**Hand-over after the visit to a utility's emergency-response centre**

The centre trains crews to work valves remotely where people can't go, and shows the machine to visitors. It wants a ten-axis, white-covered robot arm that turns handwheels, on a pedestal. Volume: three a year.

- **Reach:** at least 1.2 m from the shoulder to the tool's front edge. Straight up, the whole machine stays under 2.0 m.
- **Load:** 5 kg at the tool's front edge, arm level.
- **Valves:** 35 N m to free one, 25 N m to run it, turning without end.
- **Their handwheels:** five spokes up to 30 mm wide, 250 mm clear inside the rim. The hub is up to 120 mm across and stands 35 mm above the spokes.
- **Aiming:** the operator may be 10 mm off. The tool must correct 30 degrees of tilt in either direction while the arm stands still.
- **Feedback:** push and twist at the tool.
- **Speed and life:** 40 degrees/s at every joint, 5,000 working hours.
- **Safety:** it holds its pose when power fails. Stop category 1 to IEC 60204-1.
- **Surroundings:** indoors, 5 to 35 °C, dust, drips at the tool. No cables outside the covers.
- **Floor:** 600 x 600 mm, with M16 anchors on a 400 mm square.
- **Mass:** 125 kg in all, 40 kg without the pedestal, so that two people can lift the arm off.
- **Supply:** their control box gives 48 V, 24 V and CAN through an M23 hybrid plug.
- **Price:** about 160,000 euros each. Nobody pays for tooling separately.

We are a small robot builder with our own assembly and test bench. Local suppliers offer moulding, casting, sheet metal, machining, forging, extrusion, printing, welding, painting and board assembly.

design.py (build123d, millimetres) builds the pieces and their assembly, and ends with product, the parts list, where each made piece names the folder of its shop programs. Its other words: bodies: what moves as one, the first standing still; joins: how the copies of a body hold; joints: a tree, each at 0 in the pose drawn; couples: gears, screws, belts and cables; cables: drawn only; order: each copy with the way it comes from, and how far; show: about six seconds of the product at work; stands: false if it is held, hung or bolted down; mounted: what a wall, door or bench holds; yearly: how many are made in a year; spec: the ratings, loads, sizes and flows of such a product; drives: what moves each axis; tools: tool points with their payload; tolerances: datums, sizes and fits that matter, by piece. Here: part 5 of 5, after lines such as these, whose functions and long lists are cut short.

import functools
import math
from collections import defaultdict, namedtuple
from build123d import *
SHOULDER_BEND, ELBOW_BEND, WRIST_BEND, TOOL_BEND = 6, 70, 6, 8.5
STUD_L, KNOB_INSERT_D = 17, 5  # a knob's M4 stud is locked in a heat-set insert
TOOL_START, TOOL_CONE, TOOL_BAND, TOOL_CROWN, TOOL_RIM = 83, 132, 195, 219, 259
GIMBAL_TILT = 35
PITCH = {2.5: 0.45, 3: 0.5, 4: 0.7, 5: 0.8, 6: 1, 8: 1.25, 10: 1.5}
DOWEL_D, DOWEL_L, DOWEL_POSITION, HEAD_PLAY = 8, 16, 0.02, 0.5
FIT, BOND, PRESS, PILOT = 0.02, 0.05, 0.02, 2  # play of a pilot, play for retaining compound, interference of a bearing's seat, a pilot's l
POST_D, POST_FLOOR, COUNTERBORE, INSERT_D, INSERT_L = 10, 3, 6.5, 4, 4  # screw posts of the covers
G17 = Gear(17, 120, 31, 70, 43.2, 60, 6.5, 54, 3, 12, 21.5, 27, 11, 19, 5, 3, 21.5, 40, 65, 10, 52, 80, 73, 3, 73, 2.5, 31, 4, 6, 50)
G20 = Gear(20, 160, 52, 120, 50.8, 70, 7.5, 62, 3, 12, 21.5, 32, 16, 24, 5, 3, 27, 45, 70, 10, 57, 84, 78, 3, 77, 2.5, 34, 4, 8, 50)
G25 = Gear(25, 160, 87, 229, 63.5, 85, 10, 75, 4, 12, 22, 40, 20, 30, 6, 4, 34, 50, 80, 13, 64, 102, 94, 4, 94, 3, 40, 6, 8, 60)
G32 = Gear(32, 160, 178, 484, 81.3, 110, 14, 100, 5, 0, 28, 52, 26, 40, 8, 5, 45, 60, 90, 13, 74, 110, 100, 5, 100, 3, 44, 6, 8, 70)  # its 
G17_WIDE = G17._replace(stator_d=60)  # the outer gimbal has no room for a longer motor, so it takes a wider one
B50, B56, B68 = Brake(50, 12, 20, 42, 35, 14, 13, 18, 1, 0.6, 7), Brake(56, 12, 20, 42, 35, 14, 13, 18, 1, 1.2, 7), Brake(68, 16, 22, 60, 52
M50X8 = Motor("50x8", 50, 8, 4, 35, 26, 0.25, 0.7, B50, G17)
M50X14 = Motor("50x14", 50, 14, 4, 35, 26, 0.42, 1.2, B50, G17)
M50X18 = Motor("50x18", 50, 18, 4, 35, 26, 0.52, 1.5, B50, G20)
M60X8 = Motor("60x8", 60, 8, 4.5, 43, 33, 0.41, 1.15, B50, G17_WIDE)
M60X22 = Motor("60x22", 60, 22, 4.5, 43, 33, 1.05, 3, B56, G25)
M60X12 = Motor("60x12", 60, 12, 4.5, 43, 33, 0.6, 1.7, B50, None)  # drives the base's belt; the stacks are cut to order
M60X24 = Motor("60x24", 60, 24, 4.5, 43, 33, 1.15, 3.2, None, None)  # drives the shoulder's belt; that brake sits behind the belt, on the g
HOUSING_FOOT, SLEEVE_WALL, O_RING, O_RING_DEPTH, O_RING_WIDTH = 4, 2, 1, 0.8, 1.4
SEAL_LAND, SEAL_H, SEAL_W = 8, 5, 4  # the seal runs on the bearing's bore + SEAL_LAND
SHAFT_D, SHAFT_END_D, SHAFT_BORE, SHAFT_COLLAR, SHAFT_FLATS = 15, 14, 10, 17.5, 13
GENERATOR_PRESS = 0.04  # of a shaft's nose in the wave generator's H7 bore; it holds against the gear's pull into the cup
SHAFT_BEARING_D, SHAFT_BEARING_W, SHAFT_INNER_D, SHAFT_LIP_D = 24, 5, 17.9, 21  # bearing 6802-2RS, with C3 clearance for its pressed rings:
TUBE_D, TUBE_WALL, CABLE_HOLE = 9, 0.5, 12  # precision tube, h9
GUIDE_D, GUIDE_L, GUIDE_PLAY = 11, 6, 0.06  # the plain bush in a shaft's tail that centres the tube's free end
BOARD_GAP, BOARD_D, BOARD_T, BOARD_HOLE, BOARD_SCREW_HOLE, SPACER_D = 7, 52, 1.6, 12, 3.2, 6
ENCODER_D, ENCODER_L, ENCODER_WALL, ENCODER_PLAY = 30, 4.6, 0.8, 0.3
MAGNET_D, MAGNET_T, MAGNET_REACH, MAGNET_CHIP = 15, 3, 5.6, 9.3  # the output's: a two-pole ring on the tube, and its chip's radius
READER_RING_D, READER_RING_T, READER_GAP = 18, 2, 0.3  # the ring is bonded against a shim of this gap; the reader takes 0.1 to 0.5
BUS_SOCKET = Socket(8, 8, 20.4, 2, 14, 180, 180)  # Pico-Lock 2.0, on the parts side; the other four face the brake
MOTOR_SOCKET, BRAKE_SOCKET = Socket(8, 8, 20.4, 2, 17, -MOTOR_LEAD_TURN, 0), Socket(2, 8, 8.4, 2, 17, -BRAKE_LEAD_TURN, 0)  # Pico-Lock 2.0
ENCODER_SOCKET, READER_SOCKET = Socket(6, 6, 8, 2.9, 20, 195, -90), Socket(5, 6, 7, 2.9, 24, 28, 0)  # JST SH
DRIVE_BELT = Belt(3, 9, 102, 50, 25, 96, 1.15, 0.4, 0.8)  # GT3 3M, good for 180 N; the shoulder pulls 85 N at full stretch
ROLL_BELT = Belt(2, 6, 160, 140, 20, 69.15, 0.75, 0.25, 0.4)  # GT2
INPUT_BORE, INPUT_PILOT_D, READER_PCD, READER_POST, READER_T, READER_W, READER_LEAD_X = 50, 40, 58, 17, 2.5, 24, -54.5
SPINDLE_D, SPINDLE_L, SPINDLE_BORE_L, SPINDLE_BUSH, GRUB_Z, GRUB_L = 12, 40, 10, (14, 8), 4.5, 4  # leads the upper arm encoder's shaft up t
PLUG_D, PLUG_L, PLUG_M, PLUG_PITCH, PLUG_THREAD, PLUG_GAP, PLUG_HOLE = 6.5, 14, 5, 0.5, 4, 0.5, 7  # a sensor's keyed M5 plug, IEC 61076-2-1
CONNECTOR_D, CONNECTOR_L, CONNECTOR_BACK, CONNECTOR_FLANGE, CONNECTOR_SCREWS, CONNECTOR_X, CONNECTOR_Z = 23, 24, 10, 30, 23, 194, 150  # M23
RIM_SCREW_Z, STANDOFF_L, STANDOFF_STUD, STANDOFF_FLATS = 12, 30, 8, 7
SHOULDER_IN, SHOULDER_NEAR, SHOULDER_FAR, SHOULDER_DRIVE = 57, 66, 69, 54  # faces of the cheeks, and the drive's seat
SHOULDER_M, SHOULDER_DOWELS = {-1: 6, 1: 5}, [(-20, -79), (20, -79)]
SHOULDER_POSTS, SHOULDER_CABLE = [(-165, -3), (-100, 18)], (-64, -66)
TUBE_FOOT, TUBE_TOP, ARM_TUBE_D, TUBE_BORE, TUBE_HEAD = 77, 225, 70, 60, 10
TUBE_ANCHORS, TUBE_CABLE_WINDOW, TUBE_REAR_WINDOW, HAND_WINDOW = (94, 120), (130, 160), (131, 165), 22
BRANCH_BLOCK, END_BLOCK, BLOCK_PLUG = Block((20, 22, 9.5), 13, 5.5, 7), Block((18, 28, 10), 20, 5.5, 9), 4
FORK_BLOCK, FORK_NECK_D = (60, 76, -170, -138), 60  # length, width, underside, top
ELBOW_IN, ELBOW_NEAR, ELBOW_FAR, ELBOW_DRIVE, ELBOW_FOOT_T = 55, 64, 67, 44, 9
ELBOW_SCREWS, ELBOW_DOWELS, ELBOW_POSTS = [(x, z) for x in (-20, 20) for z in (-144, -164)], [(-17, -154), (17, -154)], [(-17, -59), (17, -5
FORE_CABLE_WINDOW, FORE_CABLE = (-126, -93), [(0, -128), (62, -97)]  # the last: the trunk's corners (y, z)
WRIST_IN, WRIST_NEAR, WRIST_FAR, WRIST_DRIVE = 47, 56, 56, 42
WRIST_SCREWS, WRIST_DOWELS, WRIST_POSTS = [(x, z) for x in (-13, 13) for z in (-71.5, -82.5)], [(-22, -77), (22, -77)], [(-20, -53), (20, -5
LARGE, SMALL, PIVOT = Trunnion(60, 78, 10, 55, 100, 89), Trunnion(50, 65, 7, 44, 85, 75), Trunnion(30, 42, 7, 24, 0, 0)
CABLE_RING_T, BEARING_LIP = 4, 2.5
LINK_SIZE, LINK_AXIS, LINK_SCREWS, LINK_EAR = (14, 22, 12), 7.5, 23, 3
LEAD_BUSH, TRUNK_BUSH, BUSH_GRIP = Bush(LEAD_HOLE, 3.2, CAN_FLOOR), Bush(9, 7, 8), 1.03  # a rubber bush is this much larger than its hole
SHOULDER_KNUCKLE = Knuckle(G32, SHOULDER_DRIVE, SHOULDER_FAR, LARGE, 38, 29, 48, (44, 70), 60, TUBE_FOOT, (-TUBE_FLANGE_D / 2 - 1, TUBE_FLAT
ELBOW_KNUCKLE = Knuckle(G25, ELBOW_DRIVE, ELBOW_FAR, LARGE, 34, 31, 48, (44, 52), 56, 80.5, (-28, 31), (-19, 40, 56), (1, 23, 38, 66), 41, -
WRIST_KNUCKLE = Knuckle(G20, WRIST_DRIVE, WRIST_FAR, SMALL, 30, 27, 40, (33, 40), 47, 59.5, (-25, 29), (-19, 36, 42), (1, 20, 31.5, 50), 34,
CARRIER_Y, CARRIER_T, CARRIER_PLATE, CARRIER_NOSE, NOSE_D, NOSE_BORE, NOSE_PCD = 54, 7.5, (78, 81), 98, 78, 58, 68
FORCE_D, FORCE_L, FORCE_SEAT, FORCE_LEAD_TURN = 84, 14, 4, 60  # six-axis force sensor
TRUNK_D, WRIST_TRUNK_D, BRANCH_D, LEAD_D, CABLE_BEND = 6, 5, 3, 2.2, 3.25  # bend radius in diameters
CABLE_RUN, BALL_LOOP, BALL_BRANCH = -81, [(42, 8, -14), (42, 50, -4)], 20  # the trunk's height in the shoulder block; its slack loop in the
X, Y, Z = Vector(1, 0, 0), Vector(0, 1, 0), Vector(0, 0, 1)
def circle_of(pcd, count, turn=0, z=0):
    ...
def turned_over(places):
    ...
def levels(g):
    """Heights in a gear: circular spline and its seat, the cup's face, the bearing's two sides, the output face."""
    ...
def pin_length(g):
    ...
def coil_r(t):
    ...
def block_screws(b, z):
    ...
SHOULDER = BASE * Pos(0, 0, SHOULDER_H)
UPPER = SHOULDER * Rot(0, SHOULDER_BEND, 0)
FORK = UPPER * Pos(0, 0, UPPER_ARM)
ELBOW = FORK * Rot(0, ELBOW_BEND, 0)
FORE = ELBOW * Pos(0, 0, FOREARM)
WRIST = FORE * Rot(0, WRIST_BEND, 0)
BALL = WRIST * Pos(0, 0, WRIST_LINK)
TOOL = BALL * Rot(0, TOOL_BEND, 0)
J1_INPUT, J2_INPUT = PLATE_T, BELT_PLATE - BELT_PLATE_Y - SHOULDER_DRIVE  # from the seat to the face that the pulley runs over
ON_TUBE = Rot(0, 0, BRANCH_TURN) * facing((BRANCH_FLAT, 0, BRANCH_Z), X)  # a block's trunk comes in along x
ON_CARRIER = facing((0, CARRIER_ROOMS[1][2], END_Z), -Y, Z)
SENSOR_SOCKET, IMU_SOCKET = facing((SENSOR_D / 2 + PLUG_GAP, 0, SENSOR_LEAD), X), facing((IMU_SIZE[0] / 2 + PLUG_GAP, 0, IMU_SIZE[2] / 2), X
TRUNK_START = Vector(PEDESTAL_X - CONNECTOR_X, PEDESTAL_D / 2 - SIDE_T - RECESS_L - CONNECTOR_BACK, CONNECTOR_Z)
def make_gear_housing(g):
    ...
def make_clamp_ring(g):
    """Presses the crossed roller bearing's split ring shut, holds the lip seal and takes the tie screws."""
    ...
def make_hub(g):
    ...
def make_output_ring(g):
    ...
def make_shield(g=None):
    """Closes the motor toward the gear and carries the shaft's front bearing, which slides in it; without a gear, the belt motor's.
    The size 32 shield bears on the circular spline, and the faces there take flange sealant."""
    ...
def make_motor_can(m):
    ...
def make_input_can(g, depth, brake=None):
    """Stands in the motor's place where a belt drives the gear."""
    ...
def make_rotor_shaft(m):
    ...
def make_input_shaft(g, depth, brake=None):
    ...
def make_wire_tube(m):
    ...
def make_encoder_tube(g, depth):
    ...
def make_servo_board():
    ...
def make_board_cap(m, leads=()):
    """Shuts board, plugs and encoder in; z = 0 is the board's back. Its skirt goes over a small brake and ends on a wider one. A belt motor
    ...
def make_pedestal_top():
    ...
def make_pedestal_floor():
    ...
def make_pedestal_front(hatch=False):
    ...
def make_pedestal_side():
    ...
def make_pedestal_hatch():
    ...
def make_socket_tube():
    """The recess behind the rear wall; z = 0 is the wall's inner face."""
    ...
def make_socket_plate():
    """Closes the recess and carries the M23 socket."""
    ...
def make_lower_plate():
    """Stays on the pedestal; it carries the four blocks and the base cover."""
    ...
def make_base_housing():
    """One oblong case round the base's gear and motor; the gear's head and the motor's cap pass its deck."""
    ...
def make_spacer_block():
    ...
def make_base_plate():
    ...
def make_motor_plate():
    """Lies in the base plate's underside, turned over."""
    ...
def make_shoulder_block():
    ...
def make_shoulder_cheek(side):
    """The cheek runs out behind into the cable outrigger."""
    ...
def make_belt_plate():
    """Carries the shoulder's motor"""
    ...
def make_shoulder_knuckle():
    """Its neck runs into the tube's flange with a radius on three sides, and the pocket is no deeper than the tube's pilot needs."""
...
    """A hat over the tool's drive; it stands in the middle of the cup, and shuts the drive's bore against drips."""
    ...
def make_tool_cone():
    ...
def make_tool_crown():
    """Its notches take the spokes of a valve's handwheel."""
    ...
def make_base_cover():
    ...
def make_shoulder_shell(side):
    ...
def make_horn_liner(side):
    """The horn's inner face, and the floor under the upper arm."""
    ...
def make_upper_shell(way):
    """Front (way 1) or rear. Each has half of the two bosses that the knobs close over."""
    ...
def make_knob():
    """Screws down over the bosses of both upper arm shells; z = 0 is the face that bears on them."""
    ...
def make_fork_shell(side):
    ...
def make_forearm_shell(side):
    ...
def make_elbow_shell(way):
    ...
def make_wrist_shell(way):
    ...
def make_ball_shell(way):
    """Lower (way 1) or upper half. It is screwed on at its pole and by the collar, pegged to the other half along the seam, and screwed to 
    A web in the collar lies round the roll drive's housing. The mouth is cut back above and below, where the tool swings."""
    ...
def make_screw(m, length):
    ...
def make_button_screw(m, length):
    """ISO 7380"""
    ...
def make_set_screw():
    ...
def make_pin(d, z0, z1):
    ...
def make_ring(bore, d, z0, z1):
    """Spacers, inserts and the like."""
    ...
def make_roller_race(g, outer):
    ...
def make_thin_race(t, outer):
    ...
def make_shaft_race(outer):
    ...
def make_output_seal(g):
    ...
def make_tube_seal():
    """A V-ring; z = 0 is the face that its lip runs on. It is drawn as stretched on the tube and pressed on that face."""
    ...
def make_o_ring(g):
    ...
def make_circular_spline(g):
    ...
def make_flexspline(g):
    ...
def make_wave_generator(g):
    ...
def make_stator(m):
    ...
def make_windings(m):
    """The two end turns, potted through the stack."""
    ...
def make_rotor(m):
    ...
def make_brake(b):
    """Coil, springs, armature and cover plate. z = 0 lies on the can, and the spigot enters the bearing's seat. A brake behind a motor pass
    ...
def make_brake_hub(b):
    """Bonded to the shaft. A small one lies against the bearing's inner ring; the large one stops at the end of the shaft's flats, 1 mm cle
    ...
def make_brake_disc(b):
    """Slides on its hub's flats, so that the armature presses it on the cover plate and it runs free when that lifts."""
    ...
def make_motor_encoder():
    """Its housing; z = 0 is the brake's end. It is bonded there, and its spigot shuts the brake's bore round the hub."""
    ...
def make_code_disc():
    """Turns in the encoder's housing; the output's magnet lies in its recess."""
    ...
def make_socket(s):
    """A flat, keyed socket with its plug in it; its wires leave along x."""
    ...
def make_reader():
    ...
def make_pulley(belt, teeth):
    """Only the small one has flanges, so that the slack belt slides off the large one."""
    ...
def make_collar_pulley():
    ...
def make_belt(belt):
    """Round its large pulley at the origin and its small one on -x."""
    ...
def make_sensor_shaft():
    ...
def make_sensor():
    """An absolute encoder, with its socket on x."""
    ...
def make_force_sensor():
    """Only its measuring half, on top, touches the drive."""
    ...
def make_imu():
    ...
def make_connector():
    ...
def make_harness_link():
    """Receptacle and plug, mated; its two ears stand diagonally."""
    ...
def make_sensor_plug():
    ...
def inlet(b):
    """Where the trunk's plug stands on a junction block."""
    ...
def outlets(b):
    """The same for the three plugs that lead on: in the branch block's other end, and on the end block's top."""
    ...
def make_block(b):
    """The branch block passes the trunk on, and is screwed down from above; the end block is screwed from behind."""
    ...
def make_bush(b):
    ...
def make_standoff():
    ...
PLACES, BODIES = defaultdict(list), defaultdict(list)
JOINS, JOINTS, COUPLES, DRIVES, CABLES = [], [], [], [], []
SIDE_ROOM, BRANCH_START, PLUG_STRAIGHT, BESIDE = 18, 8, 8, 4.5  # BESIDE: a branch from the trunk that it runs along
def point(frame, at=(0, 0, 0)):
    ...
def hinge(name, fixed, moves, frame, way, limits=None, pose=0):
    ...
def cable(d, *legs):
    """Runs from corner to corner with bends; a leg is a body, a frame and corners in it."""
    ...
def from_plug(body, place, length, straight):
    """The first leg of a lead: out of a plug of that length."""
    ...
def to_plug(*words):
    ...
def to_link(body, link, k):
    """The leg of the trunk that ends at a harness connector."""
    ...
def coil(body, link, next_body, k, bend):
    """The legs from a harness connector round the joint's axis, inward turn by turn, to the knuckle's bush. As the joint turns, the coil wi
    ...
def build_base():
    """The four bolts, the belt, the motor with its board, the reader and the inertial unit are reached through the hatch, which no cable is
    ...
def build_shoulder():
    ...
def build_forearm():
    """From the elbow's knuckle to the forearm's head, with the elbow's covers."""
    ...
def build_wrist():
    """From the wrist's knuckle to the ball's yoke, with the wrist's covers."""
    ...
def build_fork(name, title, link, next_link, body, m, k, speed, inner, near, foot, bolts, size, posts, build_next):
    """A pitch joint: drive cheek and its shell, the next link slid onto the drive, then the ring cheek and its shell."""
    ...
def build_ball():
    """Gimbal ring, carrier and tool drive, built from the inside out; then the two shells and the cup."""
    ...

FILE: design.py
def lay_trunk():
    """Five lengths, from the pedestal's connector to the end block in the ball: eight loose, fine-stranded FEP cores in a braided sleeve, as hollow-shaft joints have them.
    At a pitch joint they lie in a coil of three turns. At a roll joint they twist along its tube, where 150 degrees stretch the outer cores by less than 0.1%.
    Each length is made on the bench and threaded before its contacts go into their housings, and every branch ends in a keyed plug.
    Four branches, all in open places under the covers, leave their length at moulded break-outs, which aren't drawn"""
    (x, z), (shoulder, elbow, wrist) = SHOULDER_CABLE, ((coil_r(k.trunnion), k.cable_y) for k in (SHOULDER_KNUCKLE, ELBOW_KNUCKLE, WRIST_KNUCKLE))
    tee, end, bend = UPPER * ON_TUBE, TOOL * ON_CARRIER * inlet(END_BLOCK), CABLE_BEND * TRUNK_D
    over_elbow, over_wrist = (k.gear.d / 2 + WRIST_TRUNK_D / 2 + 0.5 for k in (ELBOW_KNUCKLE, WRIST_KNUCKLE))
    cable(TRUNK_D,
          ("base", Pos(), TRUNK_START, TRUNK_START - Y * 60, (0, 0, CONNECTOR_Z)),
          ("shoulder", SHOULDER, (0, 0, CABLE_RUN), (x, 0, CABLE_RUN), (x, SHOULDER_FAR + CABLE_RING_T + LINK_AXIS, z)), to_link("shoulder", SHOULDER, SHOULDER_KNUCKLE))
    cable(TRUNK_D, *coil("shoulder", SHOULDER, "upper arm", SHOULDER_KNUCKLE, SHOULDER_BEND),
          ("upper arm", UPPER, (*shoulder, TUBE_FOOT + 2)), to_plug("upper arm", tee * inlet(BRANCH_BLOCK), BLOCK_PLUG, PLUG_STRAIGHT))
    cable(TRUNK_D, from_plug("upper arm", tee * outlets(BRANCH_BLOCK)[1], BLOCK_PLUG, bend - 1), ("upper arm", UPPER, (0, 0, TUBE_CABLE_WINDOW[0] + bend + 1)),
          ("elbow fork", FORK, (0, 0, -178), (0, 54, -150), (0, 54, -116)), to_link("elbow fork", FORK, ELBOW_KNUCKLE))
    cable(WRIST_TRUNK_D, *coil("elbow fork", FORK, "elbow", ELBOW_KNUCKLE, ELBOW_BEND), ("elbow", ELBOW, (*elbow, over_elbow), (0, 0, over_elbow + 2)),
          ("forearm", FORE, *((0, *at) for at in FORE_CABLE)), to_link("forearm", FORE, WRIST_KNUCKLE))
    cable(WRIST_TRUNK_D, *coil("forearm", FORE, "wrist", WRIST_KNUCKLE, WRIST_BEND), ("wrist", WRIST, (*wrist, over_wrist - 2), (-0.7, -1.3, over_wrist)),
          ("ball", BALL, (0, 0, -52)), ("carrier", TOOL, *BALL_LOOP), to_plug("carrier", end, BLOCK_PLUG, BALL_BRANCH))


hinge("base", "base", "shoulder", SHOULDER, Z, (-150, 150))
hinge("shoulder", "shoulder", "upper arm", UPPER, Y, (-90, 90), SHOULDER_BEND)
hinge("upper arm roll", "upper arm", "elbow fork", FORK, Z, (-150, 150))
hinge("elbow", "elbow fork", "elbow", ELBOW, Y, (-10, 135), ELBOW_BEND)
hinge("forearm roll", "elbow", "forearm", FORE, Z, (-150, 150))
hinge("wrist", "forearm", "wrist", WRIST, Y, (-100, 100), WRIST_BEND)
hinge("ball roll", "wrist", "ball", BALL, Z, (-150, 150))
hinge("outer gimbal", "ball", "gimbal", BALL, X, (-GIMBAL_TILT, GIMBAL_TILT))  # both gimbal axes can stand at their ends together
hinge("inner gimbal", "gimbal", "carrier", TOOL, Y, (-GIMBAL_TILT, GIMBAL_TILT), TOOL_BEND)
hinge("tool", "carrier", "cup", TOOL, Z)

ORDER = [
    *build_base(), *build_shoulder(),
    *build_fork("elbow", "Fork", FORK, ELBOW, "elbow fork", M60X22, ELBOW_KNUCKLE, 60, ELBOW_IN, ELBOW_NEAR, FORK_BLOCK[1] / 2 + ELBOW_FOOT_T, ELBOW_SCREWS, 5, ELBOW_POSTS, build_forearm),
    *build_fork("wrist", "Forearm", FORE, WRIST, "forearm", M50X18, WRIST_KNUCKLE, 90, WRIST_IN, WRIST_NEAR, WRIST_NEAR, WRIST_SCREWS, 4, WRIST_POSTS, build_wrist),
    *build_ball()]
lay_trunk()


def copies(piece, part):
    return [place * part for place in PLACES[piece]]


if __name__ == "__main__":
    assembly = Compound(children=[
        *copies("Pedestal top", make_pedestal_top()),  # Pedestal top
        *copies("Pedestal front", make_pedestal_front()),  # Pedestal front
        *copies("Pedestal side", make_pedestal_side()),  # Pedestal side
        *copies("Pedestal rear", make_pedestal_front(hatch=True)),  # Pedestal rear
        *copies("Pedestal floor", make_pedestal_floor()),  # Pedestal floor
        *copies("Pedestal hatch", make_pedestal_hatch()),  # Pedestal hatch
        *copies("Socket tube", make_socket_tube()),  # Socket tube
        *copies("Socket plate", make_socket_plate()),  # Socket plate
        *copies("Motor plate", make_motor_plate()),  # Motor plate
        *copies("Spacer block", make_spacer_block()),  # Spacer block
        *copies("Lower plate", make_lower_plate()),  # Lower plate
        *copies("Base plate", make_base_plate()),  # Base plate
        *copies("Base housing", make_base_housing()),  # Base housing
        *copies("Shoulder block", make_shoulder_block()),  # Shoulder block
        *copies("Shoulder drive cheek", make_shoulder_cheek(-1)),  # Shoulder drive cheek
        *copies("Shoulder ring cheek", make_shoulder_cheek(1)),  # Shoulder ring cheek
        *copies("Belt plate", make_belt_plate()),  # Belt plate
        *copies("Shoulder knuckle", make_shoulder_knuckle()),  # Shoulder knuckle
        *copies("Upper arm tube", make_upper_tube()),  # Upper arm tube
        *copies("Cable guard", make_cable_guard()),  # Cable guard
        *copies("Arm collar", make_arm_collar()),  # Arm collar
        *copies("Arm bracket", make_arm_bracket()),  # Arm bracket
        *copies("Encoder spindle", make_encoder_spindle()),  # Encoder spindle
        *copies("Elbow block", make_elbow_block()),  # Elbow block
        *copies("Elbow drive cheek", make_elbow_cheek(-1)),  # Elbow drive cheek
        *copies("Elbow ring cheek", make_elbow_cheek(1)),  # Elbow ring cheek
        *copies("Elbow knuckle", make_elbow_knuckle()),  # Elbow knuckle
        *copies("Elbow bracket", make_elbow_bracket()),  # Elbow bracket
        *copies("Forearm", make_forearm()),  # Forearm
        *copies("Wrist drive cheek", make_wrist_cheek(-1)),  # Wrist drive cheek
        *copies("Wrist ring cheek", make_wrist_cheek(1)),  # Wrist ring cheek
        *copies("Wrist knuckle", make_wrist_knuckle()),  # Wrist knuckle
        *copies("Wrist sleeve", make_wrist_sleeve()),  # Wrist sleeve
        *copies("Cable ring 60", make_cable_ring(LARGE)),  # Cable ring 60
        *copies("Cable ring 50", make_cable_ring(SMALL)),  # Cable ring 50
        *copies("Yoke", make_yoke()),  # Yoke
        *copies("Gimbal ring", make_gimbal_ring()),  # Gimbal ring
        *copies("Lower pivot", make_pivot(lower=True)),  # Lower pivot
        *copies("Side pivot", make_pivot(lower=False)),  # Side pivot
        *copies("Carrier", make_carrier()),  # Carrier
        *copies("Neck band", make_neck_band()),  # Neck band
        *copies("Tool boss", make_tool_boss()),  # Tool boss
        *copies("Tool cone", make_tool_cone()),  # Tool cone
        *copies("Tool crown", make_tool_crown()),  # Tool crown
        *copies("Base cover", make_base_cover()),  # Base cover
        *copies("Shoulder near shell", make_shoulder_shell(-1)),  # Shoulder near shell
        *copies("Shoulder far shell", make_shoulder_shell(1)),  # Shoulder far shell
        *copies("Near horn liner", make_horn_liner(-1)),  # Near horn liner
        *copies("Far horn liner", make_horn_liner(1)),  # Far horn liner
        *copies("Upper arm front shell", make_upper_shell(1)),  # Upper arm front shell
        *copies("Upper arm rear shell", make_upper_shell(-1)),  # Upper arm rear shell
        *copies("Knob", make_knob()),  # Knob
        *copies("Fork near shell", make_fork_shell(-1)),  # Fork near shell
        *copies("Fork far shell", make_fork_shell(1)),  # Fork far shell
        *copies("Elbow lower shell", make_elbow_shell(1)),  # Elbow lower shell
        *copies("Elbow upper shell", make_elbow_shell(-1)),  # Elbow upper shell
        *copies("Forearm near shell", make_forearm_shell(-1)),  # Forearm near shell
        *copies("Forearm far shell", make_forearm_shell(1)),  # Forearm far shell
        *copies("Wrist lower shell", make_wrist_shell(1)),  # Wrist lower shell
        *copies("Wrist upper shell", make_wrist_shell(-1)),  # Wrist upper shell
        *copies("Ball lower shell", make_ball_shell(1)),  # Ball lower shell
        *copies("Ball upper shell", make_ball_shell(-1)),  # Ball upper shell
        *copies("Gear housing 17", make_gear_housing(G17)),  # Gear housing 17
        *copies("Gear housing 20", make_gear_housing(G20)),  # Gear housing 20
        *copies("Gear housing 25", make_gear_housing(G25)),  # Gear housing 25
        *copies("Gear housing 32", make_gear_housing(G32)),  # Gear housing 32
        *copies("Clamp ring 17", make_clamp_ring(G17)),  # Clamp ring 17
        *copies("Clamp ring 20", make_clamp_ring(G20)),  # Clamp ring 20
        *copies("Clamp ring 25", make_clamp_ring(G25)),  # Clamp ring 25
        *copies("Clamp ring 32", make_clamp_ring(G32)),  # Clamp ring 32
        *copies("Hub 17", make_hub(G17)),  # Hub 17
        *copies("Hub 20", make_hub(G20)),  # Hub 20
        *copies("Hub 25", make_hub(G25)),  # Hub 25
        *copies("Hub 32", make_hub(G32)),  # Hub 32
        *copies("Output ring 17", make_output_ring(G17)),  # Output ring 17
        *copies("Output ring 20", make_output_ring(G20)),  # Output ring 20
        *copies("Output ring 25", make_output_ring(G25)),  # Output ring 25
        *copies("Output ring 32", make_output_ring(G32)),  # Output ring 32
        *copies("Shield 17", make_shield(G17)),  # Shield 17
        *copies("Shield 17x60", make_shield(G17_WIDE)),  # Shield 17x60
        *copies("Shield 20", make_shield(G20)),  # Shield 20
        *copies("Shield 25", make_shield(G25)),  # Shield 25
        *copies("Shield 32", make_shield(G32)),  # Shield 32
        *copies("Belt motor shield", make_shield()),  # Belt motor shield
        *copies("Motor can 50x8", make_motor_can(M50X8)),  # Motor can 50x8
        *copies("Motor can 50x14", make_motor_can(M50X14)),  # Motor can 50x14
        *copies("Motor can 50x18", make_motor_can(M50X18)),  # Motor can 50x18
        *copies("Motor can 60x8", make_motor_can(M60X8)),  # Motor can 60x8
        *copies("Motor can 60x12", make_motor_can(M60X12)),  # Motor can 60x12
        *copies("Motor can 60x22", make_motor_can(M60X22)),  # Motor can 60x22
        *copies("Motor can 60x24", make_motor_can(M60X24)),  # Motor can 60x24
        *copies("Rotor shaft 50x8", make_rotor_shaft(M50X8)),  # Rotor shaft 50x8
        *copies("Rotor shaft 50x14", make_rotor_shaft(M50X14)),  # Rotor shaft 50x14
        *copies("Rotor shaft 50x18", make_rotor_shaft(M50X18)),  # Rotor shaft 50x18
        *copies("Rotor shaft 60x8", make_rotor_shaft(M60X8)),  # Rotor shaft 60x8
        *copies("Rotor shaft 60x12", make_rotor_shaft(M60X12)),  # Rotor shaft 60x12
        *copies("Rotor shaft 60x22", make_rotor_shaft(M60X22)),  # Rotor shaft 60x22
        *copies("Rotor shaft 60x24", make_rotor_shaft(M60X24)),  # Rotor shaft 60x24
        *copies("Input can 25", make_input_can(G25, J1_INPUT)),  # Input can 25
        *copies("Input can 32", make_input_can(G32, J2_INPUT, B68)),  # Input can 32
        *copies("Input shaft 25", make_input_shaft(G25, J1_INPUT)),  # Input shaft 25
        *copies("Input shaft 32", make_input_shaft(G32, J2_INPUT, B68)),  # Input shaft 32
        *copies("Wire tube 50x8", make_wire_tube(M50X8)),  # Wire tube 50x8
        *copies("Wire tube 50x14", make_wire_tube(M50X14)),  # Wire tube 50x14
        *copies("Wire tube 50x18", make_wire_tube(M50X18)),  # Wire tube 50x18
        *copies("Wire tube 60x8", make_wire_tube(M60X8)),  # Wire tube 60x8
        *copies("Wire tube 60x22", make_wire_tube(M60X22)),  # Wire tube 60x22
        *copies("Encoder tube 25", make_encoder_tube(G25, J1_INPUT)),  # Encoder tube 25
        *copies("Encoder tube 32", make_encoder_tube(G32, J2_INPUT)),  # Encoder tube 32
        *copies("Servo board", make_servo_board()),  # Servo board
        *copies("Drive cap 50", make_board_cap(M50X14)),  # Drive cap 50
        *copies("Drive cap 56", make_board_cap(M60X22)),  # Drive cap 56
        *copies("Base motor cap", make_board_cap(M60X12, [READER_SOCKET])),  # Base motor cap
        *copies("Shoulder motor cap", make_board_cap(M60X24, [READER_SOCKET, BRAKE_SOCKET])),  # Shoulder motor cap
        *copies("Circular spline 17", make_circular_spline(G17)),  # Circular spline 17
        *copies("Circular spline 20", make_circular_spline(G20)),  # Circular spline 20
        *copies("Circular spline 25", make_circular_spline(G25)),  # Circular spline 25
        *copies("Circular spline 32", make_circular_spline(G32)),  # Circular spline 32
        *copies("Flexspline 17", make_flexspline(G17)),  # Flexspline 17
        *copies("Flexspline 20", make_flexspline(G20)),  # Flexspline 20
        *copies("Flexspline 25", make_flexspline(G25)),  # Flexspline 25
        *copies("Flexspline 32", make_flexspline(G32)),  # Flexspline 32
        *copies("Wave generator 17", make_wave_generator(G17)),  # Wave generator 17
        *copies("Wave generator 20", make_wave_generator(G20)),  # Wave generator 20
        *copies("Wave generator 25", make_wave_generator(G25)),  # Wave generator 25
        *copies("Wave generator 32", make_wave_generator(G32)),  # Wave generator 32
        *copies("Roller bearing 17 outer ring", make_roller_race(G17, outer=True)),  # Roller bearing 17 outer ring
        *copies("Roller bearing 20 outer ring", make_roller_race(G20, outer=True)),  # Roller bearing 20 outer ring
        *copies("Roller bearing 25 outer ring", make_roller_race(G25, outer=True)),  # Roller bearing 25 outer ring
        *copies("Roller bearing 32 outer ring", make_roller_race(G32, outer=True)),  # Roller bearing 32 outer ring
        *copies("Roller bearing 17 inner ring", make_roller_race(G17, outer=False)),  # Roller bearing 17 inner ring
        *copies("Roller bearing 20 inner ring", make_roller_race(G20, outer=False)),  # Roller bearing 20 inner ring
        *copies("Roller bearing 25 inner ring", make_roller_race(G25, outer=False)),  # Roller bearing 25 inner ring
        *copies("Roller bearing 32 inner ring", make_roller_race(G32, outer=False)),  # Roller bearing 32 inner ring
        *copies("Lip seal 17", make_output_seal(G17)),  # Lip seal 17
        *copies("Lip seal 20", make_output_seal(G20)),  # Lip seal 20
        *copies("Lip seal 25", make_output_seal(G25)),  # Lip seal 25
        *copies("Lip seal 32", make_output_seal(G32)),  # Lip seal 32
        *copies("O-ring 17", make_o_ring(G17)),  # O-ring 17
        *copies("O-ring 20", make_o_ring(G20)),  # O-ring 20
        *copies("O-ring 25", make_o_ring(G25)),  # O-ring 25
        *copies("Tube seal", make_tube_seal()),  # Tube seal
        *copies("Tube guide", make_ring(TUBE_D + GUIDE_PLAY, GUIDE_D, 0, GUIDE_L)),  # Tube guide
        *copies("Stator 50x8", make_stator(M50X8)),  # Stator 50x8
        *copies("Stator 50x14", make_stator(M50X14)),  # Stator 50x14
        *copies("Stator 50x18", make_stator(M50X18)),  # Stator 50x18
        *copies("Stator 60x8", make_stator(M60X8)),  # Stator 60x8
        *copies("Stator 60x12", make_stator(M60X12)),  # Stator 60x12
        *copies("Stator 60x22", make_stator(M60X22)),  # Stator 60x22
        *copies("Stator 60x24", make_stator(M60X24)),  # Stator 60x24
        *copies("Windings 50x8", make_windings(M50X8)),  # Windings 50x8
        *copies("Windings 50x14", make_windings(M50X14)),  # Windings 50x14
        *copies("Windings 50x18", make_windings(M50X18)),  # Windings 50x18
        *copies("Windings 60x8", make_windings(M60X8)),  # Windings 60x8
        *copies("Windings 60x12", make_windings(M60X12)),  # Windings 60x12
        *copies("Windings 60x22", make_windings(M60X22)),  # Windings 60x22
        *copies("Windings 60x24", make_windings(M60X24)),  # Windings 60x24
        *copies("Rotor 50x8", make_rotor(M50X8)),  # Rotor 50x8
        *copies("Rotor 50x14", make_rotor(M50X14)),  # Rotor 50x14
        *copies("Rotor 50x18", make_rotor(M50X18)),  # Rotor 50x18
        *copies("Rotor 60x8", make_rotor(M60X8)),  # Rotor 60x8
        *copies("Rotor 60x12", make_rotor(M60X12)),  # Rotor 60x12
        *copies("Rotor 60x22", make_rotor(M60X22)),  # Rotor 60x22
        *copies("Rotor 60x24", make_rotor(M60X24)),  # Rotor 60x24
        *copies("Brake 50", make_brake(B50)),  # Brake 50
        *copies("Brake 56", make_brake(B56)),  # Brake 56
        *copies("Brake 68", make_brake(B68)),  # Brake 68
        *copies("Brake hub 50", make_brake_hub(B50)),  # Brake hub 50
        *copies("Brake hub 56", make_brake_hub(B56)),  # Brake hub 56
        *copies("Brake hub 68", make_brake_hub(B68)),  # Brake hub 68
        *copies("Brake disc 50", make_brake_disc(B50)),  # Brake disc 50
        *copies("Brake disc 56", make_brake_disc(B56)),  # Brake disc 56
        *copies("Brake disc 68", make_brake_disc(B68)),  # Brake disc 68
        *copies("Trunnion bearing 60 outer ring", make_thin_race(LARGE, outer=True)),  # Trunnion bearing 60 outer ring
        *copies("Trunnion bearing 60 inner ring", make_thin_race(LARGE, outer=False)),  # Trunnion bearing 60 inner ring
        *copies("Trunnion bearing 50 outer ring", make_thin_race(SMALL, outer=True)),  # Trunnion bearing 50 outer ring
        *copies("Trunnion bearing 50 inner ring", make_thin_race(SMALL, outer=False)),  # Trunnion bearing 50 inner ring
        *copies("Pivot bearing outer ring", make_thin_race(PIVOT, outer=True)),  # Pivot bearing outer ring
        *copies("Pivot bearing inner ring", make_thin_race(PIVOT, outer=False)),  # Pivot bearing inner ring
        *copies("Shaft bearing outer ring", make_shaft_race(outer=True)),  # Shaft bearing outer ring
        *copies("Shaft bearing inner ring", make_shaft_race(outer=False)),  # Shaft bearing inner ring
        *copies("Motor encoder", make_motor_encoder()),  # Motor encoder
        *copies("Code disc", make_code_disc()),  # Code disc
        *copies("Output magnet", make_ring(TUBE_D + BOND, MAGNET_D, 0, MAGNET_T)),  # Output magnet
        *copies("Output encoder ring", make_ring(TUBE_D + BOND, READER_RING_D, 0, READER_RING_T)),  # Output encoder ring
        *copies("Encoder reader", make_reader()),  # Encoder reader
        *copies("Bus socket", make_socket(BUS_SOCKET)),  # Bus socket
        *copies("Motor socket", make_socket(MOTOR_SOCKET)),  # Motor socket
        *copies("Brake socket", make_socket(BRAKE_SOCKET)),  # Brake socket
        *copies("Encoder socket", make_socket(ENCODER_SOCKET)),  # Encoder socket
        *copies("Reader socket", make_socket(READER_SOCKET)),  # Reader socket
        *copies("Gear pulley", make_pulley(DRIVE_BELT, DRIVE_BELT.large)),  # Gear pulley
        *copies("Motor pulley", make_pulley(DRIVE_BELT, DRIVE_BELT.small)),  # Motor pulley
        *copies("Drive belt", make_belt(DRIVE_BELT)),  # Drive belt
        *copies("Collar pulley", make_collar_pulley()),  # Collar pulley
        *copies("Encoder pulley", make_pulley(ROLL_BELT, ROLL_BELT.small)),  # Encoder pulley
        *copies("Encoder belt", make_belt(ROLL_BELT)),  # Encoder belt
        *copies("Absolute encoder", make_sensor()),  # Absolute encoder
        *copies("Absolute encoder shaft", make_sensor_shaft()),  # Absolute encoder shaft
        *copies("Force sensor", make_force_sensor()),  # Force sensor
        *copies("Inertial unit", make_imu()),  # Inertial unit
        *copies("Connector", make_connector()),  # Connector
        *copies("Standoff", make_standoff()),  # Standoff
        *copies("Harness connector", make_harness_link()),  # Harness connector
        *copies("Branch block", make_block(BRANCH_BLOCK)),  # Branch block
        *copies("End block", make_block(END_BLOCK)),  # End block
        *copies("Sensor plug", make_sensor_plug()),  # Sensor plug
        *copies("Lead bush", make_bush(LEAD_BUSH)),  # Lead bush
        *copies("Trunk bush", make_bush(TRUNK_BUSH)),  # Trunk bush
        *copies("Board spacer", make_ring(BOARD_SCREW_HOLE, SPACER_D, 0, BOARD_GAP)),  # Board spacer
        *copies("Reader spacer", make_ring(BOARD_SCREW_HOLE, SPACER_D, 0, READER_POST)),  # Reader spacer
        *copies("Spindle bush", make_ring(SPINDLE_D, SPINDLE_BUSH[0], -SPINDLE_BUSH[1], 0)),  # Spindle bush
        *copies("Set screw", make_set_screw()),  # Set screw
        *copies("Insert", make_ring(3, INSERT_D, -INSERT_L, 0)),  # Insert
        *copies("Knob insert", make_ring(4, KNOB_INSERT_D, -INSERT_L, 0)),  # Knob insert
        *copies("Pin 3x30", make_pin(G17.pin_d, 0, pin_length(G17))),  # Pin 3x30
        *copies("Pin 4x35", make_pin(G25.pin_d, 0, pin_length(G25))),  # Pin 4x35
        *copies("Pin 5x35", make_pin(G32.pin_d, 0, pin_length(G32))),  # Pin 5x35
        *copies("Dowel", make_pin(DOWEL_D, 0, DOWEL_L)),  # Dowel
        *copies("Knob stud", make_pin(4, -STUD_L, 0)),  # Knob stud
        *copies("Rim screw", make_button_screw(4, 10)),  # Rim screw
        *copies("Board screw 16", make_button_screw(3, 16)),  # Board screw 16
        *copies("Board screw 30", make_button_screw(3, 30)),  # Board screw 30
        *copies("Screw M2.5x10", make_screw(2.5, 10)),  # Screw M2.5x10
        *copies("Screw M3x8", make_screw(3, 8)),  # Screw M3x8
        *copies("Screw M3x10", make_screw(3, 10)),  # Screw M3x10
        *copies("Screw M3x12", make_screw(3, 12)),  # Screw M3x12
        *copies("Screw M3x16", make_screw(3, 16)),  # Screw M3x16
        *copies("Screw M3x20", make_screw(3, 20)),  # Screw M3x20
        *copies("Screw M3x25", make_screw(3, 25)),  # Screw M3x25
        *copies("Screw M3x30", make_screw(3, 30)),  # Screw M3x30
        *copies("Screw M3x60", make_screw(3, 60)),  # Screw M3x60
        *copies("Screw M3x65", make_screw(3, 65)),  # Screw M3x65
        *copies("Screw M3x70", make_screw(3, 70)),  # Screw M3x70
        *copies("Screw M4x8", make_screw(4, 8)),  # Screw M4x8
        *copies("Screw M4x10", make_screw(4, 10)),  # Screw M4x10
        *copies("Screw M4x16", make_screw(4, 16)),  # Screw M4x16
        *copies("Screw M4x25", make_screw(4, 25)),  # Screw M4x25
        *copies("Screw M4x70", make_screw(4, 70)),  # Screw M4x70
        *copies("Screw M4x75", make_screw(4, 75)),  # Screw M4x75
        *copies("Screw M4x85", make_screw(4, 85)),  # Screw M4x85
        *copies("Screw M5x12", make_screw(5, 12)),  # Screw M5x12
        *copies("Screw M5x20", make_screw(5, 20)),  # Screw M5x20
        *copies("Screw M5x25", make_screw(5, 25)),  # Screw M5x25
        *copies("Screw M5x85", make_screw(5, 85)),  # Screw M5x85
        *copies("Screw M6x16", make_screw(6, 16)),  # Screw M6x16
        *copies("Screw M6x20", make_screw(6, 20)),  # Screw M6x20
        *copies("Screw M6x30", make_screw(6, 30)),  # Screw M6x30
        *copies("Screw M8x16", make_screw(8, 16)),  # Screw M8x16
        *copies("Screw M8x25", make_screw(8, 25)),  # Screw M8x25
        *copies("Screw M10x60", make_screw(10, 60)),  # Screw M10x60
    ])


def made(material, finish, *names):
    return {name: {"folder": name.lower().replace(" ", "_"), "material": material, "finish": finish} for name in names}


def sized(*names):
    """Every size of these pieces."""
    return [piece for piece in PLACES if piece.rpartition(" ")[0] in names]


def bought(what, material, finish, grams, **more):
    return {"bought": what, "material": material, "finish": finish, "grams": grams, **more}


def threads(places, m, depth, male=False, pitch=None):
    return [{"male": male, "d": m, "pitch": pitch or PITCH[m], "from": point(place), "to": point(place, (0, 0, -depth))} for place in places]


def plug_thread(place, male):
    return threads([place * Pos(0, 0, PLUG_THREAD)], PLUG_M, PLUG_THREAD, male, PLUG_PITCH)


def gear_parts(g, spline, cup, generator, outer, inner):
    """The bought parts of one size of gear, from their grams."""
    n, seal = g.size, g.bore + SEAL_LAND
    reducer = f"strain wave reducer, high-torque cup component set {n}, {g.ratio} to 1, {g.rated} N m"
    rollers = f"crossed roller bearing {g.bore} x {g.race_d} x {g.race_w}, split outer ring"
    return {
        f"Circular spline {n}": bought(reducer, "cast iron", "grey steel", spline),
        f"Flexspline {n}": bought(reducer, "alloy steel", "bright steel", cup),
        f"Wave generator {n}": bought(reducer, "bearing steel", "bright steel", generator),
        f"Roller bearing {n} outer ring": bought(rollers, "bearing steel", "ground steel", outer),
        f"Roller bearing {n} inner ring": bought(rollers, "bearing steel", "ground steel", inner),
        f"Lip seal {n}": bought(f"rotary shaft seal {seal} x {seal + 2 * SEAL_H} x {SEAL_W}, nbr", "rubber", "black rubber", round(seal / 12)),
        f"Pin {g.pin_d}x{pin_length(g)}": bought(f"hardened dowel pin ISO 8734, {g.pin_d} m6 x {pin_length(g)}", "bearing steel", "ground steel", round(0.0062 * g.pin_d ** 2 * pin_length(g), 1)),
        **({f"O-ring {n}": {"bought": f"ORING {g.spline_d}x{O_RING}"}} if g.spline_screws else {})}


def motor_parts(m, stack, windings, rotor):
    motor = f"frameless torque motor {m.d} x {m.stack}, bore {m.rotor_bore}, {m.rated} N m, 48 V, with winding thermistor"
    return {
        f"Stator {m.name}": bought(motor, "laminated silicon steel", "steel", stack),
        f"Windings {m.name}": bought(motor, "copper, potted", "copper", windings),
        f"Rotor {m.name}": bought(motor, "steel ring with neodymium magnets", "nickel", rotor)}


def brake_parts(b, body, hub, disc):
    brake = f"spring-applied brake {b.torque} N m, 48 V {b.watts} W, {b.d} x {b.length}, with hub and floating disc"
    return {
        f"Brake {b.d}": bought(brake, "mild steel S235", "zinc steel", body),
        f"Brake hub {b.d}": bought(brake, "steel C45", "bright steel", hub),
        f"Brake disc {b.d}": bought(brake, "steel with linings", "black linings", disc)}


def thin_bearing(name, t, grams):
    what = f"thin section bearing {t.d} x {t.race_d} x {t.race_w}, radial, sealed"
    return {f"{name} {ring} ring": bought(what, "bearing steel", "ground steel", round(grams * share)) for ring, share in (("outer", 0.55), ("inner", 0.45))}


def dowel_positions(block, fork, half, dowels):
    """Both dowels of a cheek go in at once only if their holes are placed closely."""
    depths_in = {block: (1 - half, half - 1), f"{fork} drive cheek": (-half - 1,), f"{fork} ring cheek": (half + 1,)}
    return {piece: {"features": [{"at": [x, y, z], "d": DOWEL_D, "position": DOWEL_POSITION} for x, z in dowels for y in places]} for piece, places in depths_in.items()}


def nose_fit(g):
    """The band of a shaft's nose, within which the wave generator is always tight."""
    z = levels(g)
    return {"features": [{"at": [0, (SHAFT_END_D + GENERATOR_PRESS) / 2, (z.spline + z.seat) / 2], "size": "js7"}]}


SHAFT_BEARING = f"ball bearing 6802-2RS C3, {SHAFT_D} x {SHAFT_BEARING_D} x {SHAFT_BEARING_W}, contact seals"
ABSOLUTE_ENCODER = "absolute encoder 30 mm, multi-turn, shaft 6, 24 V 1 W, CAN, with keyed M5 socket"
MOTOR_ENCODER = f"housed capacitive kit encoder {ENCODER_D} x {ENCODER_L}, absolute, hub bore 14, 5 V 0.2 W, SPI at 3.3 V, with lead and plug"
product = {
    "name": "Ten-axis valve-turning robot arm",
    "yearly": 3,
    "pieces": {
        **made("mild steel S235", "#3b3937 paint", "Pedestal top", "Pedestal front", "Pedestal side", "Pedestal rear", "Pedestal floor", "Pedestal hatch", "Socket tube", "Socket plate"),
        **made("aluminium 6061-T6", "aluminium", "Spacer block", "Base plate", "Motor plate", "Shoulder block", "Shoulder drive cheek", "Shoulder ring cheek", "Belt plate", "Upper arm tube", "Forearm",
               "Base housing", "Arm bracket", "Elbow bracket", "Wrist sleeve", "Lower pivot", "Side pivot", "Belt motor shield", *sized("Shield", "Motor can", "Input can")),
        **made("aluminium 7075-T6", "aluminium", "Shoulder knuckle", "Elbow block", "Elbow drive cheek", "Elbow ring cheek", "Elbow knuckle", "Wrist drive cheek", "Wrist ring cheek", "Wrist knuckle",
               "Yoke", "Gimbal ring", "Carrier", *sized("Gear housing", "Clamp ring", "Hub", "Output ring")),
        **made("aluminium 6061-T6", "polished aluminium", "Tool boss", "Tool cone", "Tool crown"),
        **made("aluminium 6061-T6", "grey anodised aluminium", "Lower plate"),
        **made("alloy steel 42CrMo4", "bright steel", "Encoder spindle", *sized("Rotor shaft", "Input shaft")),
        **made("stainless steel 304", "stainless steel", *sized("Wire tube", "Encoder tube")),
        **made("acetal (POM)", "white plastic", *sized("Cable ring")),
        **made("PA12", "white plastic", "Cable guard", "Arm collar"),
        **made("foam", "black rubber", "Neck band"),
        **made("PA12", "black plastic", "Base motor cap", "Shoulder motor cap", *sized("Drive cap")),
        **made("PA12", "white paint", "Base cover", "Near horn liner", "Far horn liner", "Knob", *(piece for piece in PLACES if piece.endswith(" shell"))),
        **made("FR4", "green", "Servo board"),
        **gear_parts(G17, 75, 30, 45, 93, 67), **gear_parts(G20, 130, 56, 84, 100, 72), **gear_parts(G25, 210, 84, 126, 157, 113), **gear_parts(G32, 440, 130, 320, 175, 125),
        **motor_parts(M50X8, 40, 43, 33), **motor_parts(M50X14, 69, 43, 49), **motor_parts(M50X18, 89, 46, 63),
        **motor_parts(M60X8, 55, 66, 42), **motor_parts(M60X12, 82, 72, 62), **motor_parts(M60X22, 150, 85, 112), **motor_parts(M60X24, 164, 88, 122),
        **brake_parts(B50, 107, 9, 8), **brake_parts(B56, 147, 9, 8), **brake_parts(B68, 270, 13, 20),
        **thin_bearing("Trunnion bearing 60", LARGE, 103), **thin_bearing("Trunnion bearing 50", SMALL, 51), **thin_bearing("Pivot bearing", PIVOT, 25),
        "Shaft bearing outer ring": bought(SHAFT_BEARING, "bearing steel", "ground steel", 4.5),
        "Shaft bearing inner ring": bought(SHAFT_BEARING, "bearing steel", "ground steel", 2.5),
        "Tube seal": bought(f"V-ring seal for a {TUBE_D} mm shaft, nbr", "rubber", "black rubber", 0.4),
        "Tube guide": bought(f"plain bush {TUBE_D} x {GUIDE_D} x {GUIDE_L}, dry-running", "PTFE-filled polymer", "beige plastic", 0.3),
        "Motor encoder": bought(MOTOR_ENCODER, "PBT-GF30", "black plastic", 3),
        "Code disc": bought(MOTOR_ENCODER, "aluminium", "aluminium", 2),
        "Output magnet": bought(f"neodymium ring magnet {MAGNET_D} x {TUBE_D} x {MAGNET_T}, magnetised across", "neodymium", "nickel", 2.5),
        "Output encoder ring": bought("magnetic encoder ring 18, axial, bore 9", "steel with a ferrite track", "black steel", 3),
        "Encoder reader": bought("magnetic encoder reader, absolute 17 bit, 5 V 0.5 W", "FR4", "green", 5),
        **{f"{name} socket": bought(f"keyed Pico-Lock board socket with plug, side entry, {s.ways} ways, 2 mm pitch, 250 V 6.5 A", "PA6-GF30", "black plastic", s.ways / 8)
           for name, s in (("Bus", BUS_SOCKET), ("Motor", MOTOR_SOCKET), ("Brake", BRAKE_SOCKET))},
        **{f"{name} socket": bought(f"keyed JST SH board socket with plug, side entry, {s.ways} ways, 1 mm pitch, 50 V 1 A", "PA6-GF30", "beige plastic", 0.2)
           for name, s in (("Encoder", ENCODER_SOCKET), ("Reader", READER_SOCKET))},
        "Gear pulley": bought("timing pulley GT3 3M, 50 teeth, 9 mm belt, bore 14 with flats", "aluminium 6061", "aluminium", 48),
        "Motor pulley": bought("timing pulley GT3 3M, 25 teeth, 9 mm belt, bore 14 with flats", "aluminium 6061", "aluminium", 9),
        "Drive belt": bought("timing belt round-tooth 3 mm, GT3, 9 wide, endless, 306 long, 102 teeth", "rubber", "black rubber", 6, flexible=True),
        "Collar pulley": bought("timing pulley ring GT2, 140 teeth, 6 mm belt, bore 84", "aluminium 6061", "black anodised aluminium", 8),
        "Encoder pulley": bought("timing pulley GT2, 20 teeth, 6 mm belt, bore 6 with flat", "aluminium 6061", "aluminium", 2),
        "Encoder belt": bought("timing belt round-tooth 2 mm, 6 wide, endless, 320 long, 160 teeth", "rubber", "black rubber", 3, flexible=True),
        "Absolute encoder": bought(ABSOLUTE_ENCODER, "aluminium", "aluminium", 55, threads=threads(turned_over(sensor_screws(0, 0)), 3, 8) + plug_thread(SENSOR_SOCKET, male=True)),
        "Absolute encoder shaft": bought(ABSOLUTE_ENCODER, "stainless steel", "stainless steel", 9),
        "Force sensor": bought("six-axis force sensor 84 x 14, hollow, 500 N, 80 N m, 24 V 2 W, CAN, with lead and plug", "stainless steel", "stainless steel", 210,
                               threads=threads(turned_over(circle_of(NOSE_PCD, 6, z=-FORCE_L)), 4, 6)),

        "Inertial unit": bought("inertial measurement unit, 24 V 1 W, CAN, with keyed M5 socket", "aluminium", "black anodised aluminium", 25, threads=plug_thread(IMU_SOCKET, male=True)),
        "Connector": bought("M23 hybrid flange socket with a removable insert, 4 power ways 30 A and 8 signal ways", "brass", "nickel", 60),
        "Harness connector": bought("keyed wire-to-wire connector with screw flanges and cable clamps, 2 power ways 20 A and 6 signal ways 5 A, 60 V", "PA6-GF30", "black plastic", 6),
        "Branch block": bought("bus junction block with keyed plugs, trunk in and out and two branches, 60 V 20 A", "PA6-GF30", "black plastic", 8),
        "End block": bought("bus junction block with keyed plugs, trunk in and three branches, 60 V 20 A, with 120 ohm CAN terminator", "PA6-GF30", "black plastic", 9,
                            threads=threads(turned_over(block_screws(END_BLOCK, 0)), 3, 6)),
        "Sensor plug": bought("keyed M5 sensor plug with coupling nut, 4 ways, 60 V 1 A", "brass", "nickel", 2, threads=plug_thread(Pos(), male=False)),
        **{name: bought(f"rubber cable bush for a {b.hole} mm hole, bore {b.bore}, {b.length} long", "rubber", "black rubber", grams) for name, b, grams in (("Lead bush", LEAD_BUSH, 0.1), ("Trunk bush", TRUNK_BUSH, 0.3))},
        "Standoff": bought(f"male-female hexagon standoff M4 x {STANDOFF_L} + {STANDOFF_STUD}, {STANDOFF_FLATS} across flats", "brass", "nickel", 11,
                           threads=threads([Pos()], 4, STANDOFF_STUD, male=True) + threads([Pos(0, 0, STANDOFF_L)], 4, STANDOFF_STUD)),
        **{name: bought(f"aluminium round spacer M3 x {length}, plain, outside {SPACER_D}", "aluminium", "aluminium", round(length * 0.055, 1))
           for name, length in (("Board spacer", BOARD_GAP), ("Reader spacer", READER_POST))},
        "Spindle bush": bought(f"plain bush {SPINDLE_D} x {SPINDLE_BUSH[0]} x {SPINDLE_BUSH[1]}, dry-running", "PTFE-filled polymer", "beige plastic", 0.5),
        "Set screw": {"bought": f"ISO4026 M3x{GRUB_L}"},
        "Insert": {"bought": f"INSERT M3x{INSERT_L}"},
        "Knob insert": {"bought": f"INSERT M4x{INSERT_L}"},
        "Dowel": {"bought": f"ISO2338 {DOWEL_D}x{DOWEL_L}"},
        "Knob stud": {"bought": f"ROD M4x{STUD_L}"},
        "Rim screw": {"bought": "ISO7380 M4x10", "finish": "white paint"},
        **{f"Board screw {length}": {"bought": f"ISO7380 M3x{length}"} for length in (16, 30)},
        **{piece: {"bought": piece.replace("Screw", "ISO4762")} for piece in PLACES if piece.startswith("Screw ")},
    },
    "bodies": {"base": BODIES["base"], **BODIES},
    "joins": JOINS,
    "joints": JOINTS,
    "couples": COUPLES,
    # Stretched out level with its payload, the arm asks 237 N m of the shoulder, 110 of the elbow, 50 of the wrist and 17 of a gimbal axis; empty, 171, 69, 25 and 4.
    # The motors give 257, 117 and 58 N m without a break, 34 at the outer gimbal and 21 at the inner one, and the gears bear 281, 140, 64 and 51.
    # Only shoulder, elbow and upper arm roll (100 N m) can pass their 10,000 hour torque; at their slow speeds they last 6,000 hours even there.
    # The brakes hold 384 N m at the shoulder, 192 at base, upper arm roll and elbow, 96 at forearm roll and wrist, and 72 beyond: each less than its gear and its dowelled flexspline bear at a stop.
    # The controller frees a stiff valve with 40 N m at most, then runs it with less than 30. With the cup tilted fully and loaded, the outer gimbal takes 37 N m, then 31,
    # and the ball roll 49 at first. The inner gimbal lies square to the cup's axis, and carries only weight.
    "drives": DRIVES,
    "tools": [{"on": "Tool crown-1", "at": point(TOOL, (0, 0, TOOL_RIM)), "payload_kg": 5}],
    # Supplies come from the controller's box, through the M23 connector. All are extra-low voltage, so the arm has no protective earth.
    #   48 V, 10 A electronic breaker, with a braking resistor: the ten motor bridges, on 2 x 1.5 mm2 along the whole trunk. The controller slows a move that would take more
    #     a branch has 2 x 0.5 mm2; its board has a fast 6.3 A fuse, and holds itself to 6 A from the bus
    #   48 V, 3 A fuse, ahead of the contactor: each board's 5 V and 3.3 V regulators, and through the stop button's safety relay two channels
    #     stop channel 1 feeds each board's 12 V gate drivers (20 mA), stop channel 2 its brake (0.15 A to open, 0.25 at the shoulder; then the box holds them on 24 V, at a quarter of the heat)
    #   24 V, 1 A fuse: the sensors; and a CAN pair, 1 Mbit/s. The trunk has these 8 cores; the three rails share their return, on a 20 A contact of each harness connector
    #     every board clocks CAN from a crystal, and the pair ends in 120 ohm at the box and in the ball's end block
    # Each joint has a lacquered servo board under a cap behind its motor, fed by a branch of the trunk through the bus socket. Every lead has a keyed plug:
    #   motor: the board's three-phase bridge, 7 A without a break and 14 A peak, by the motor socket, two contacts a phase; that lead also brings the winding's thermistor to the board
    #   brake: the board's logic-level low-side switch, by the brake socket; a 39 V suppressor behind its diode ends the coil's current fast
    #   motor encoder: SPI and 5 V by the encoder socket; output encoder: the Hall chip on the board's back, on 3.3 V
    #   base and shoulder read their output by the reader socket, which also brings the reader 5 V
    # The two absolute encoders and the inertial unit hang on 24 V and CAN by their M5 plugs, and the force sensor by its plug in the end block.
    # The stop button at the operator's desk opens stop channel 2 at once: the brakes close in some 25 ms, while the boards, which see that channel fall, stop and hold their joints.
    # The safety relay opens stop channel 1 and the box's 48 V contactor 0.2 s later, whatever the boards do (stop category 1). If the mains fail, the box must bridge that time with capacitors, for which we must still ask the centre.
    # To free someone, a keyed hold-to-run button on the box feeds only the boards' logic and stop channel 2, from a battery, and one chosen brake opens. The bridges stay dead.
    # The boards of the elbow and wrist lie under their near shells. The trunk runs through those of the three roll joints, which are changed with their drives.
    # For a new base belt, the M23 socket's insert comes out of its shell with its contacts in place, and passes through the belt.
    "cables": CABLES,
    "order": ORDER,
    "tolerances": {
        **dowel_positions("Shoulder block", "Shoulder", SHOULDER_IN, SHOULDER_DOWELS),
        **dowel_positions("Elbow block", "Elbow", FORK_BLOCK[1] / 2, ELBOW_DOWELS),
        **dowel_positions("Forearm", "Wrist", WRIST_IN, WRIST_DOWELS),
        **{f"Rotor shaft {m.name}": nose_fit(m.gear) for m in (M50X8, M50X14, M50X18, M60X8, M60X22)},
        **{f"Input shaft {g.size}": nose_fit(g) for g in (G25, G32)}},
    "stands": False,
    "mounted": ["Pedestal floor-1"],  # by its four anchors
    "show": [
        {"move": {"base": -45, "shoulder": 22, "upper arm roll": 35, "elbow": 22, "forearm roll": -25, "wrist": -45, "ball roll": 30, "outer gimbal": -20, "inner gimbal": -10}, "seconds": 1.5},
        {"move": {"base": -30, "shoulder": 32, "upper arm roll": 10, "elbow": 5, "forearm roll": 0, "wrist": -20, "ball roll": 0, "outer gimbal": 20, "inner gimbal": -20}, "seconds": 1},
        {"move": {"tool": 180}, "seconds": 2, "steady": True},
        {"move": {joint["name"]: 0 for joint in JOINTS[:9]}, "seconds": 1.5},
    ],
    "spec": {"grams": 29500 + 75000, "volts": 48},
}
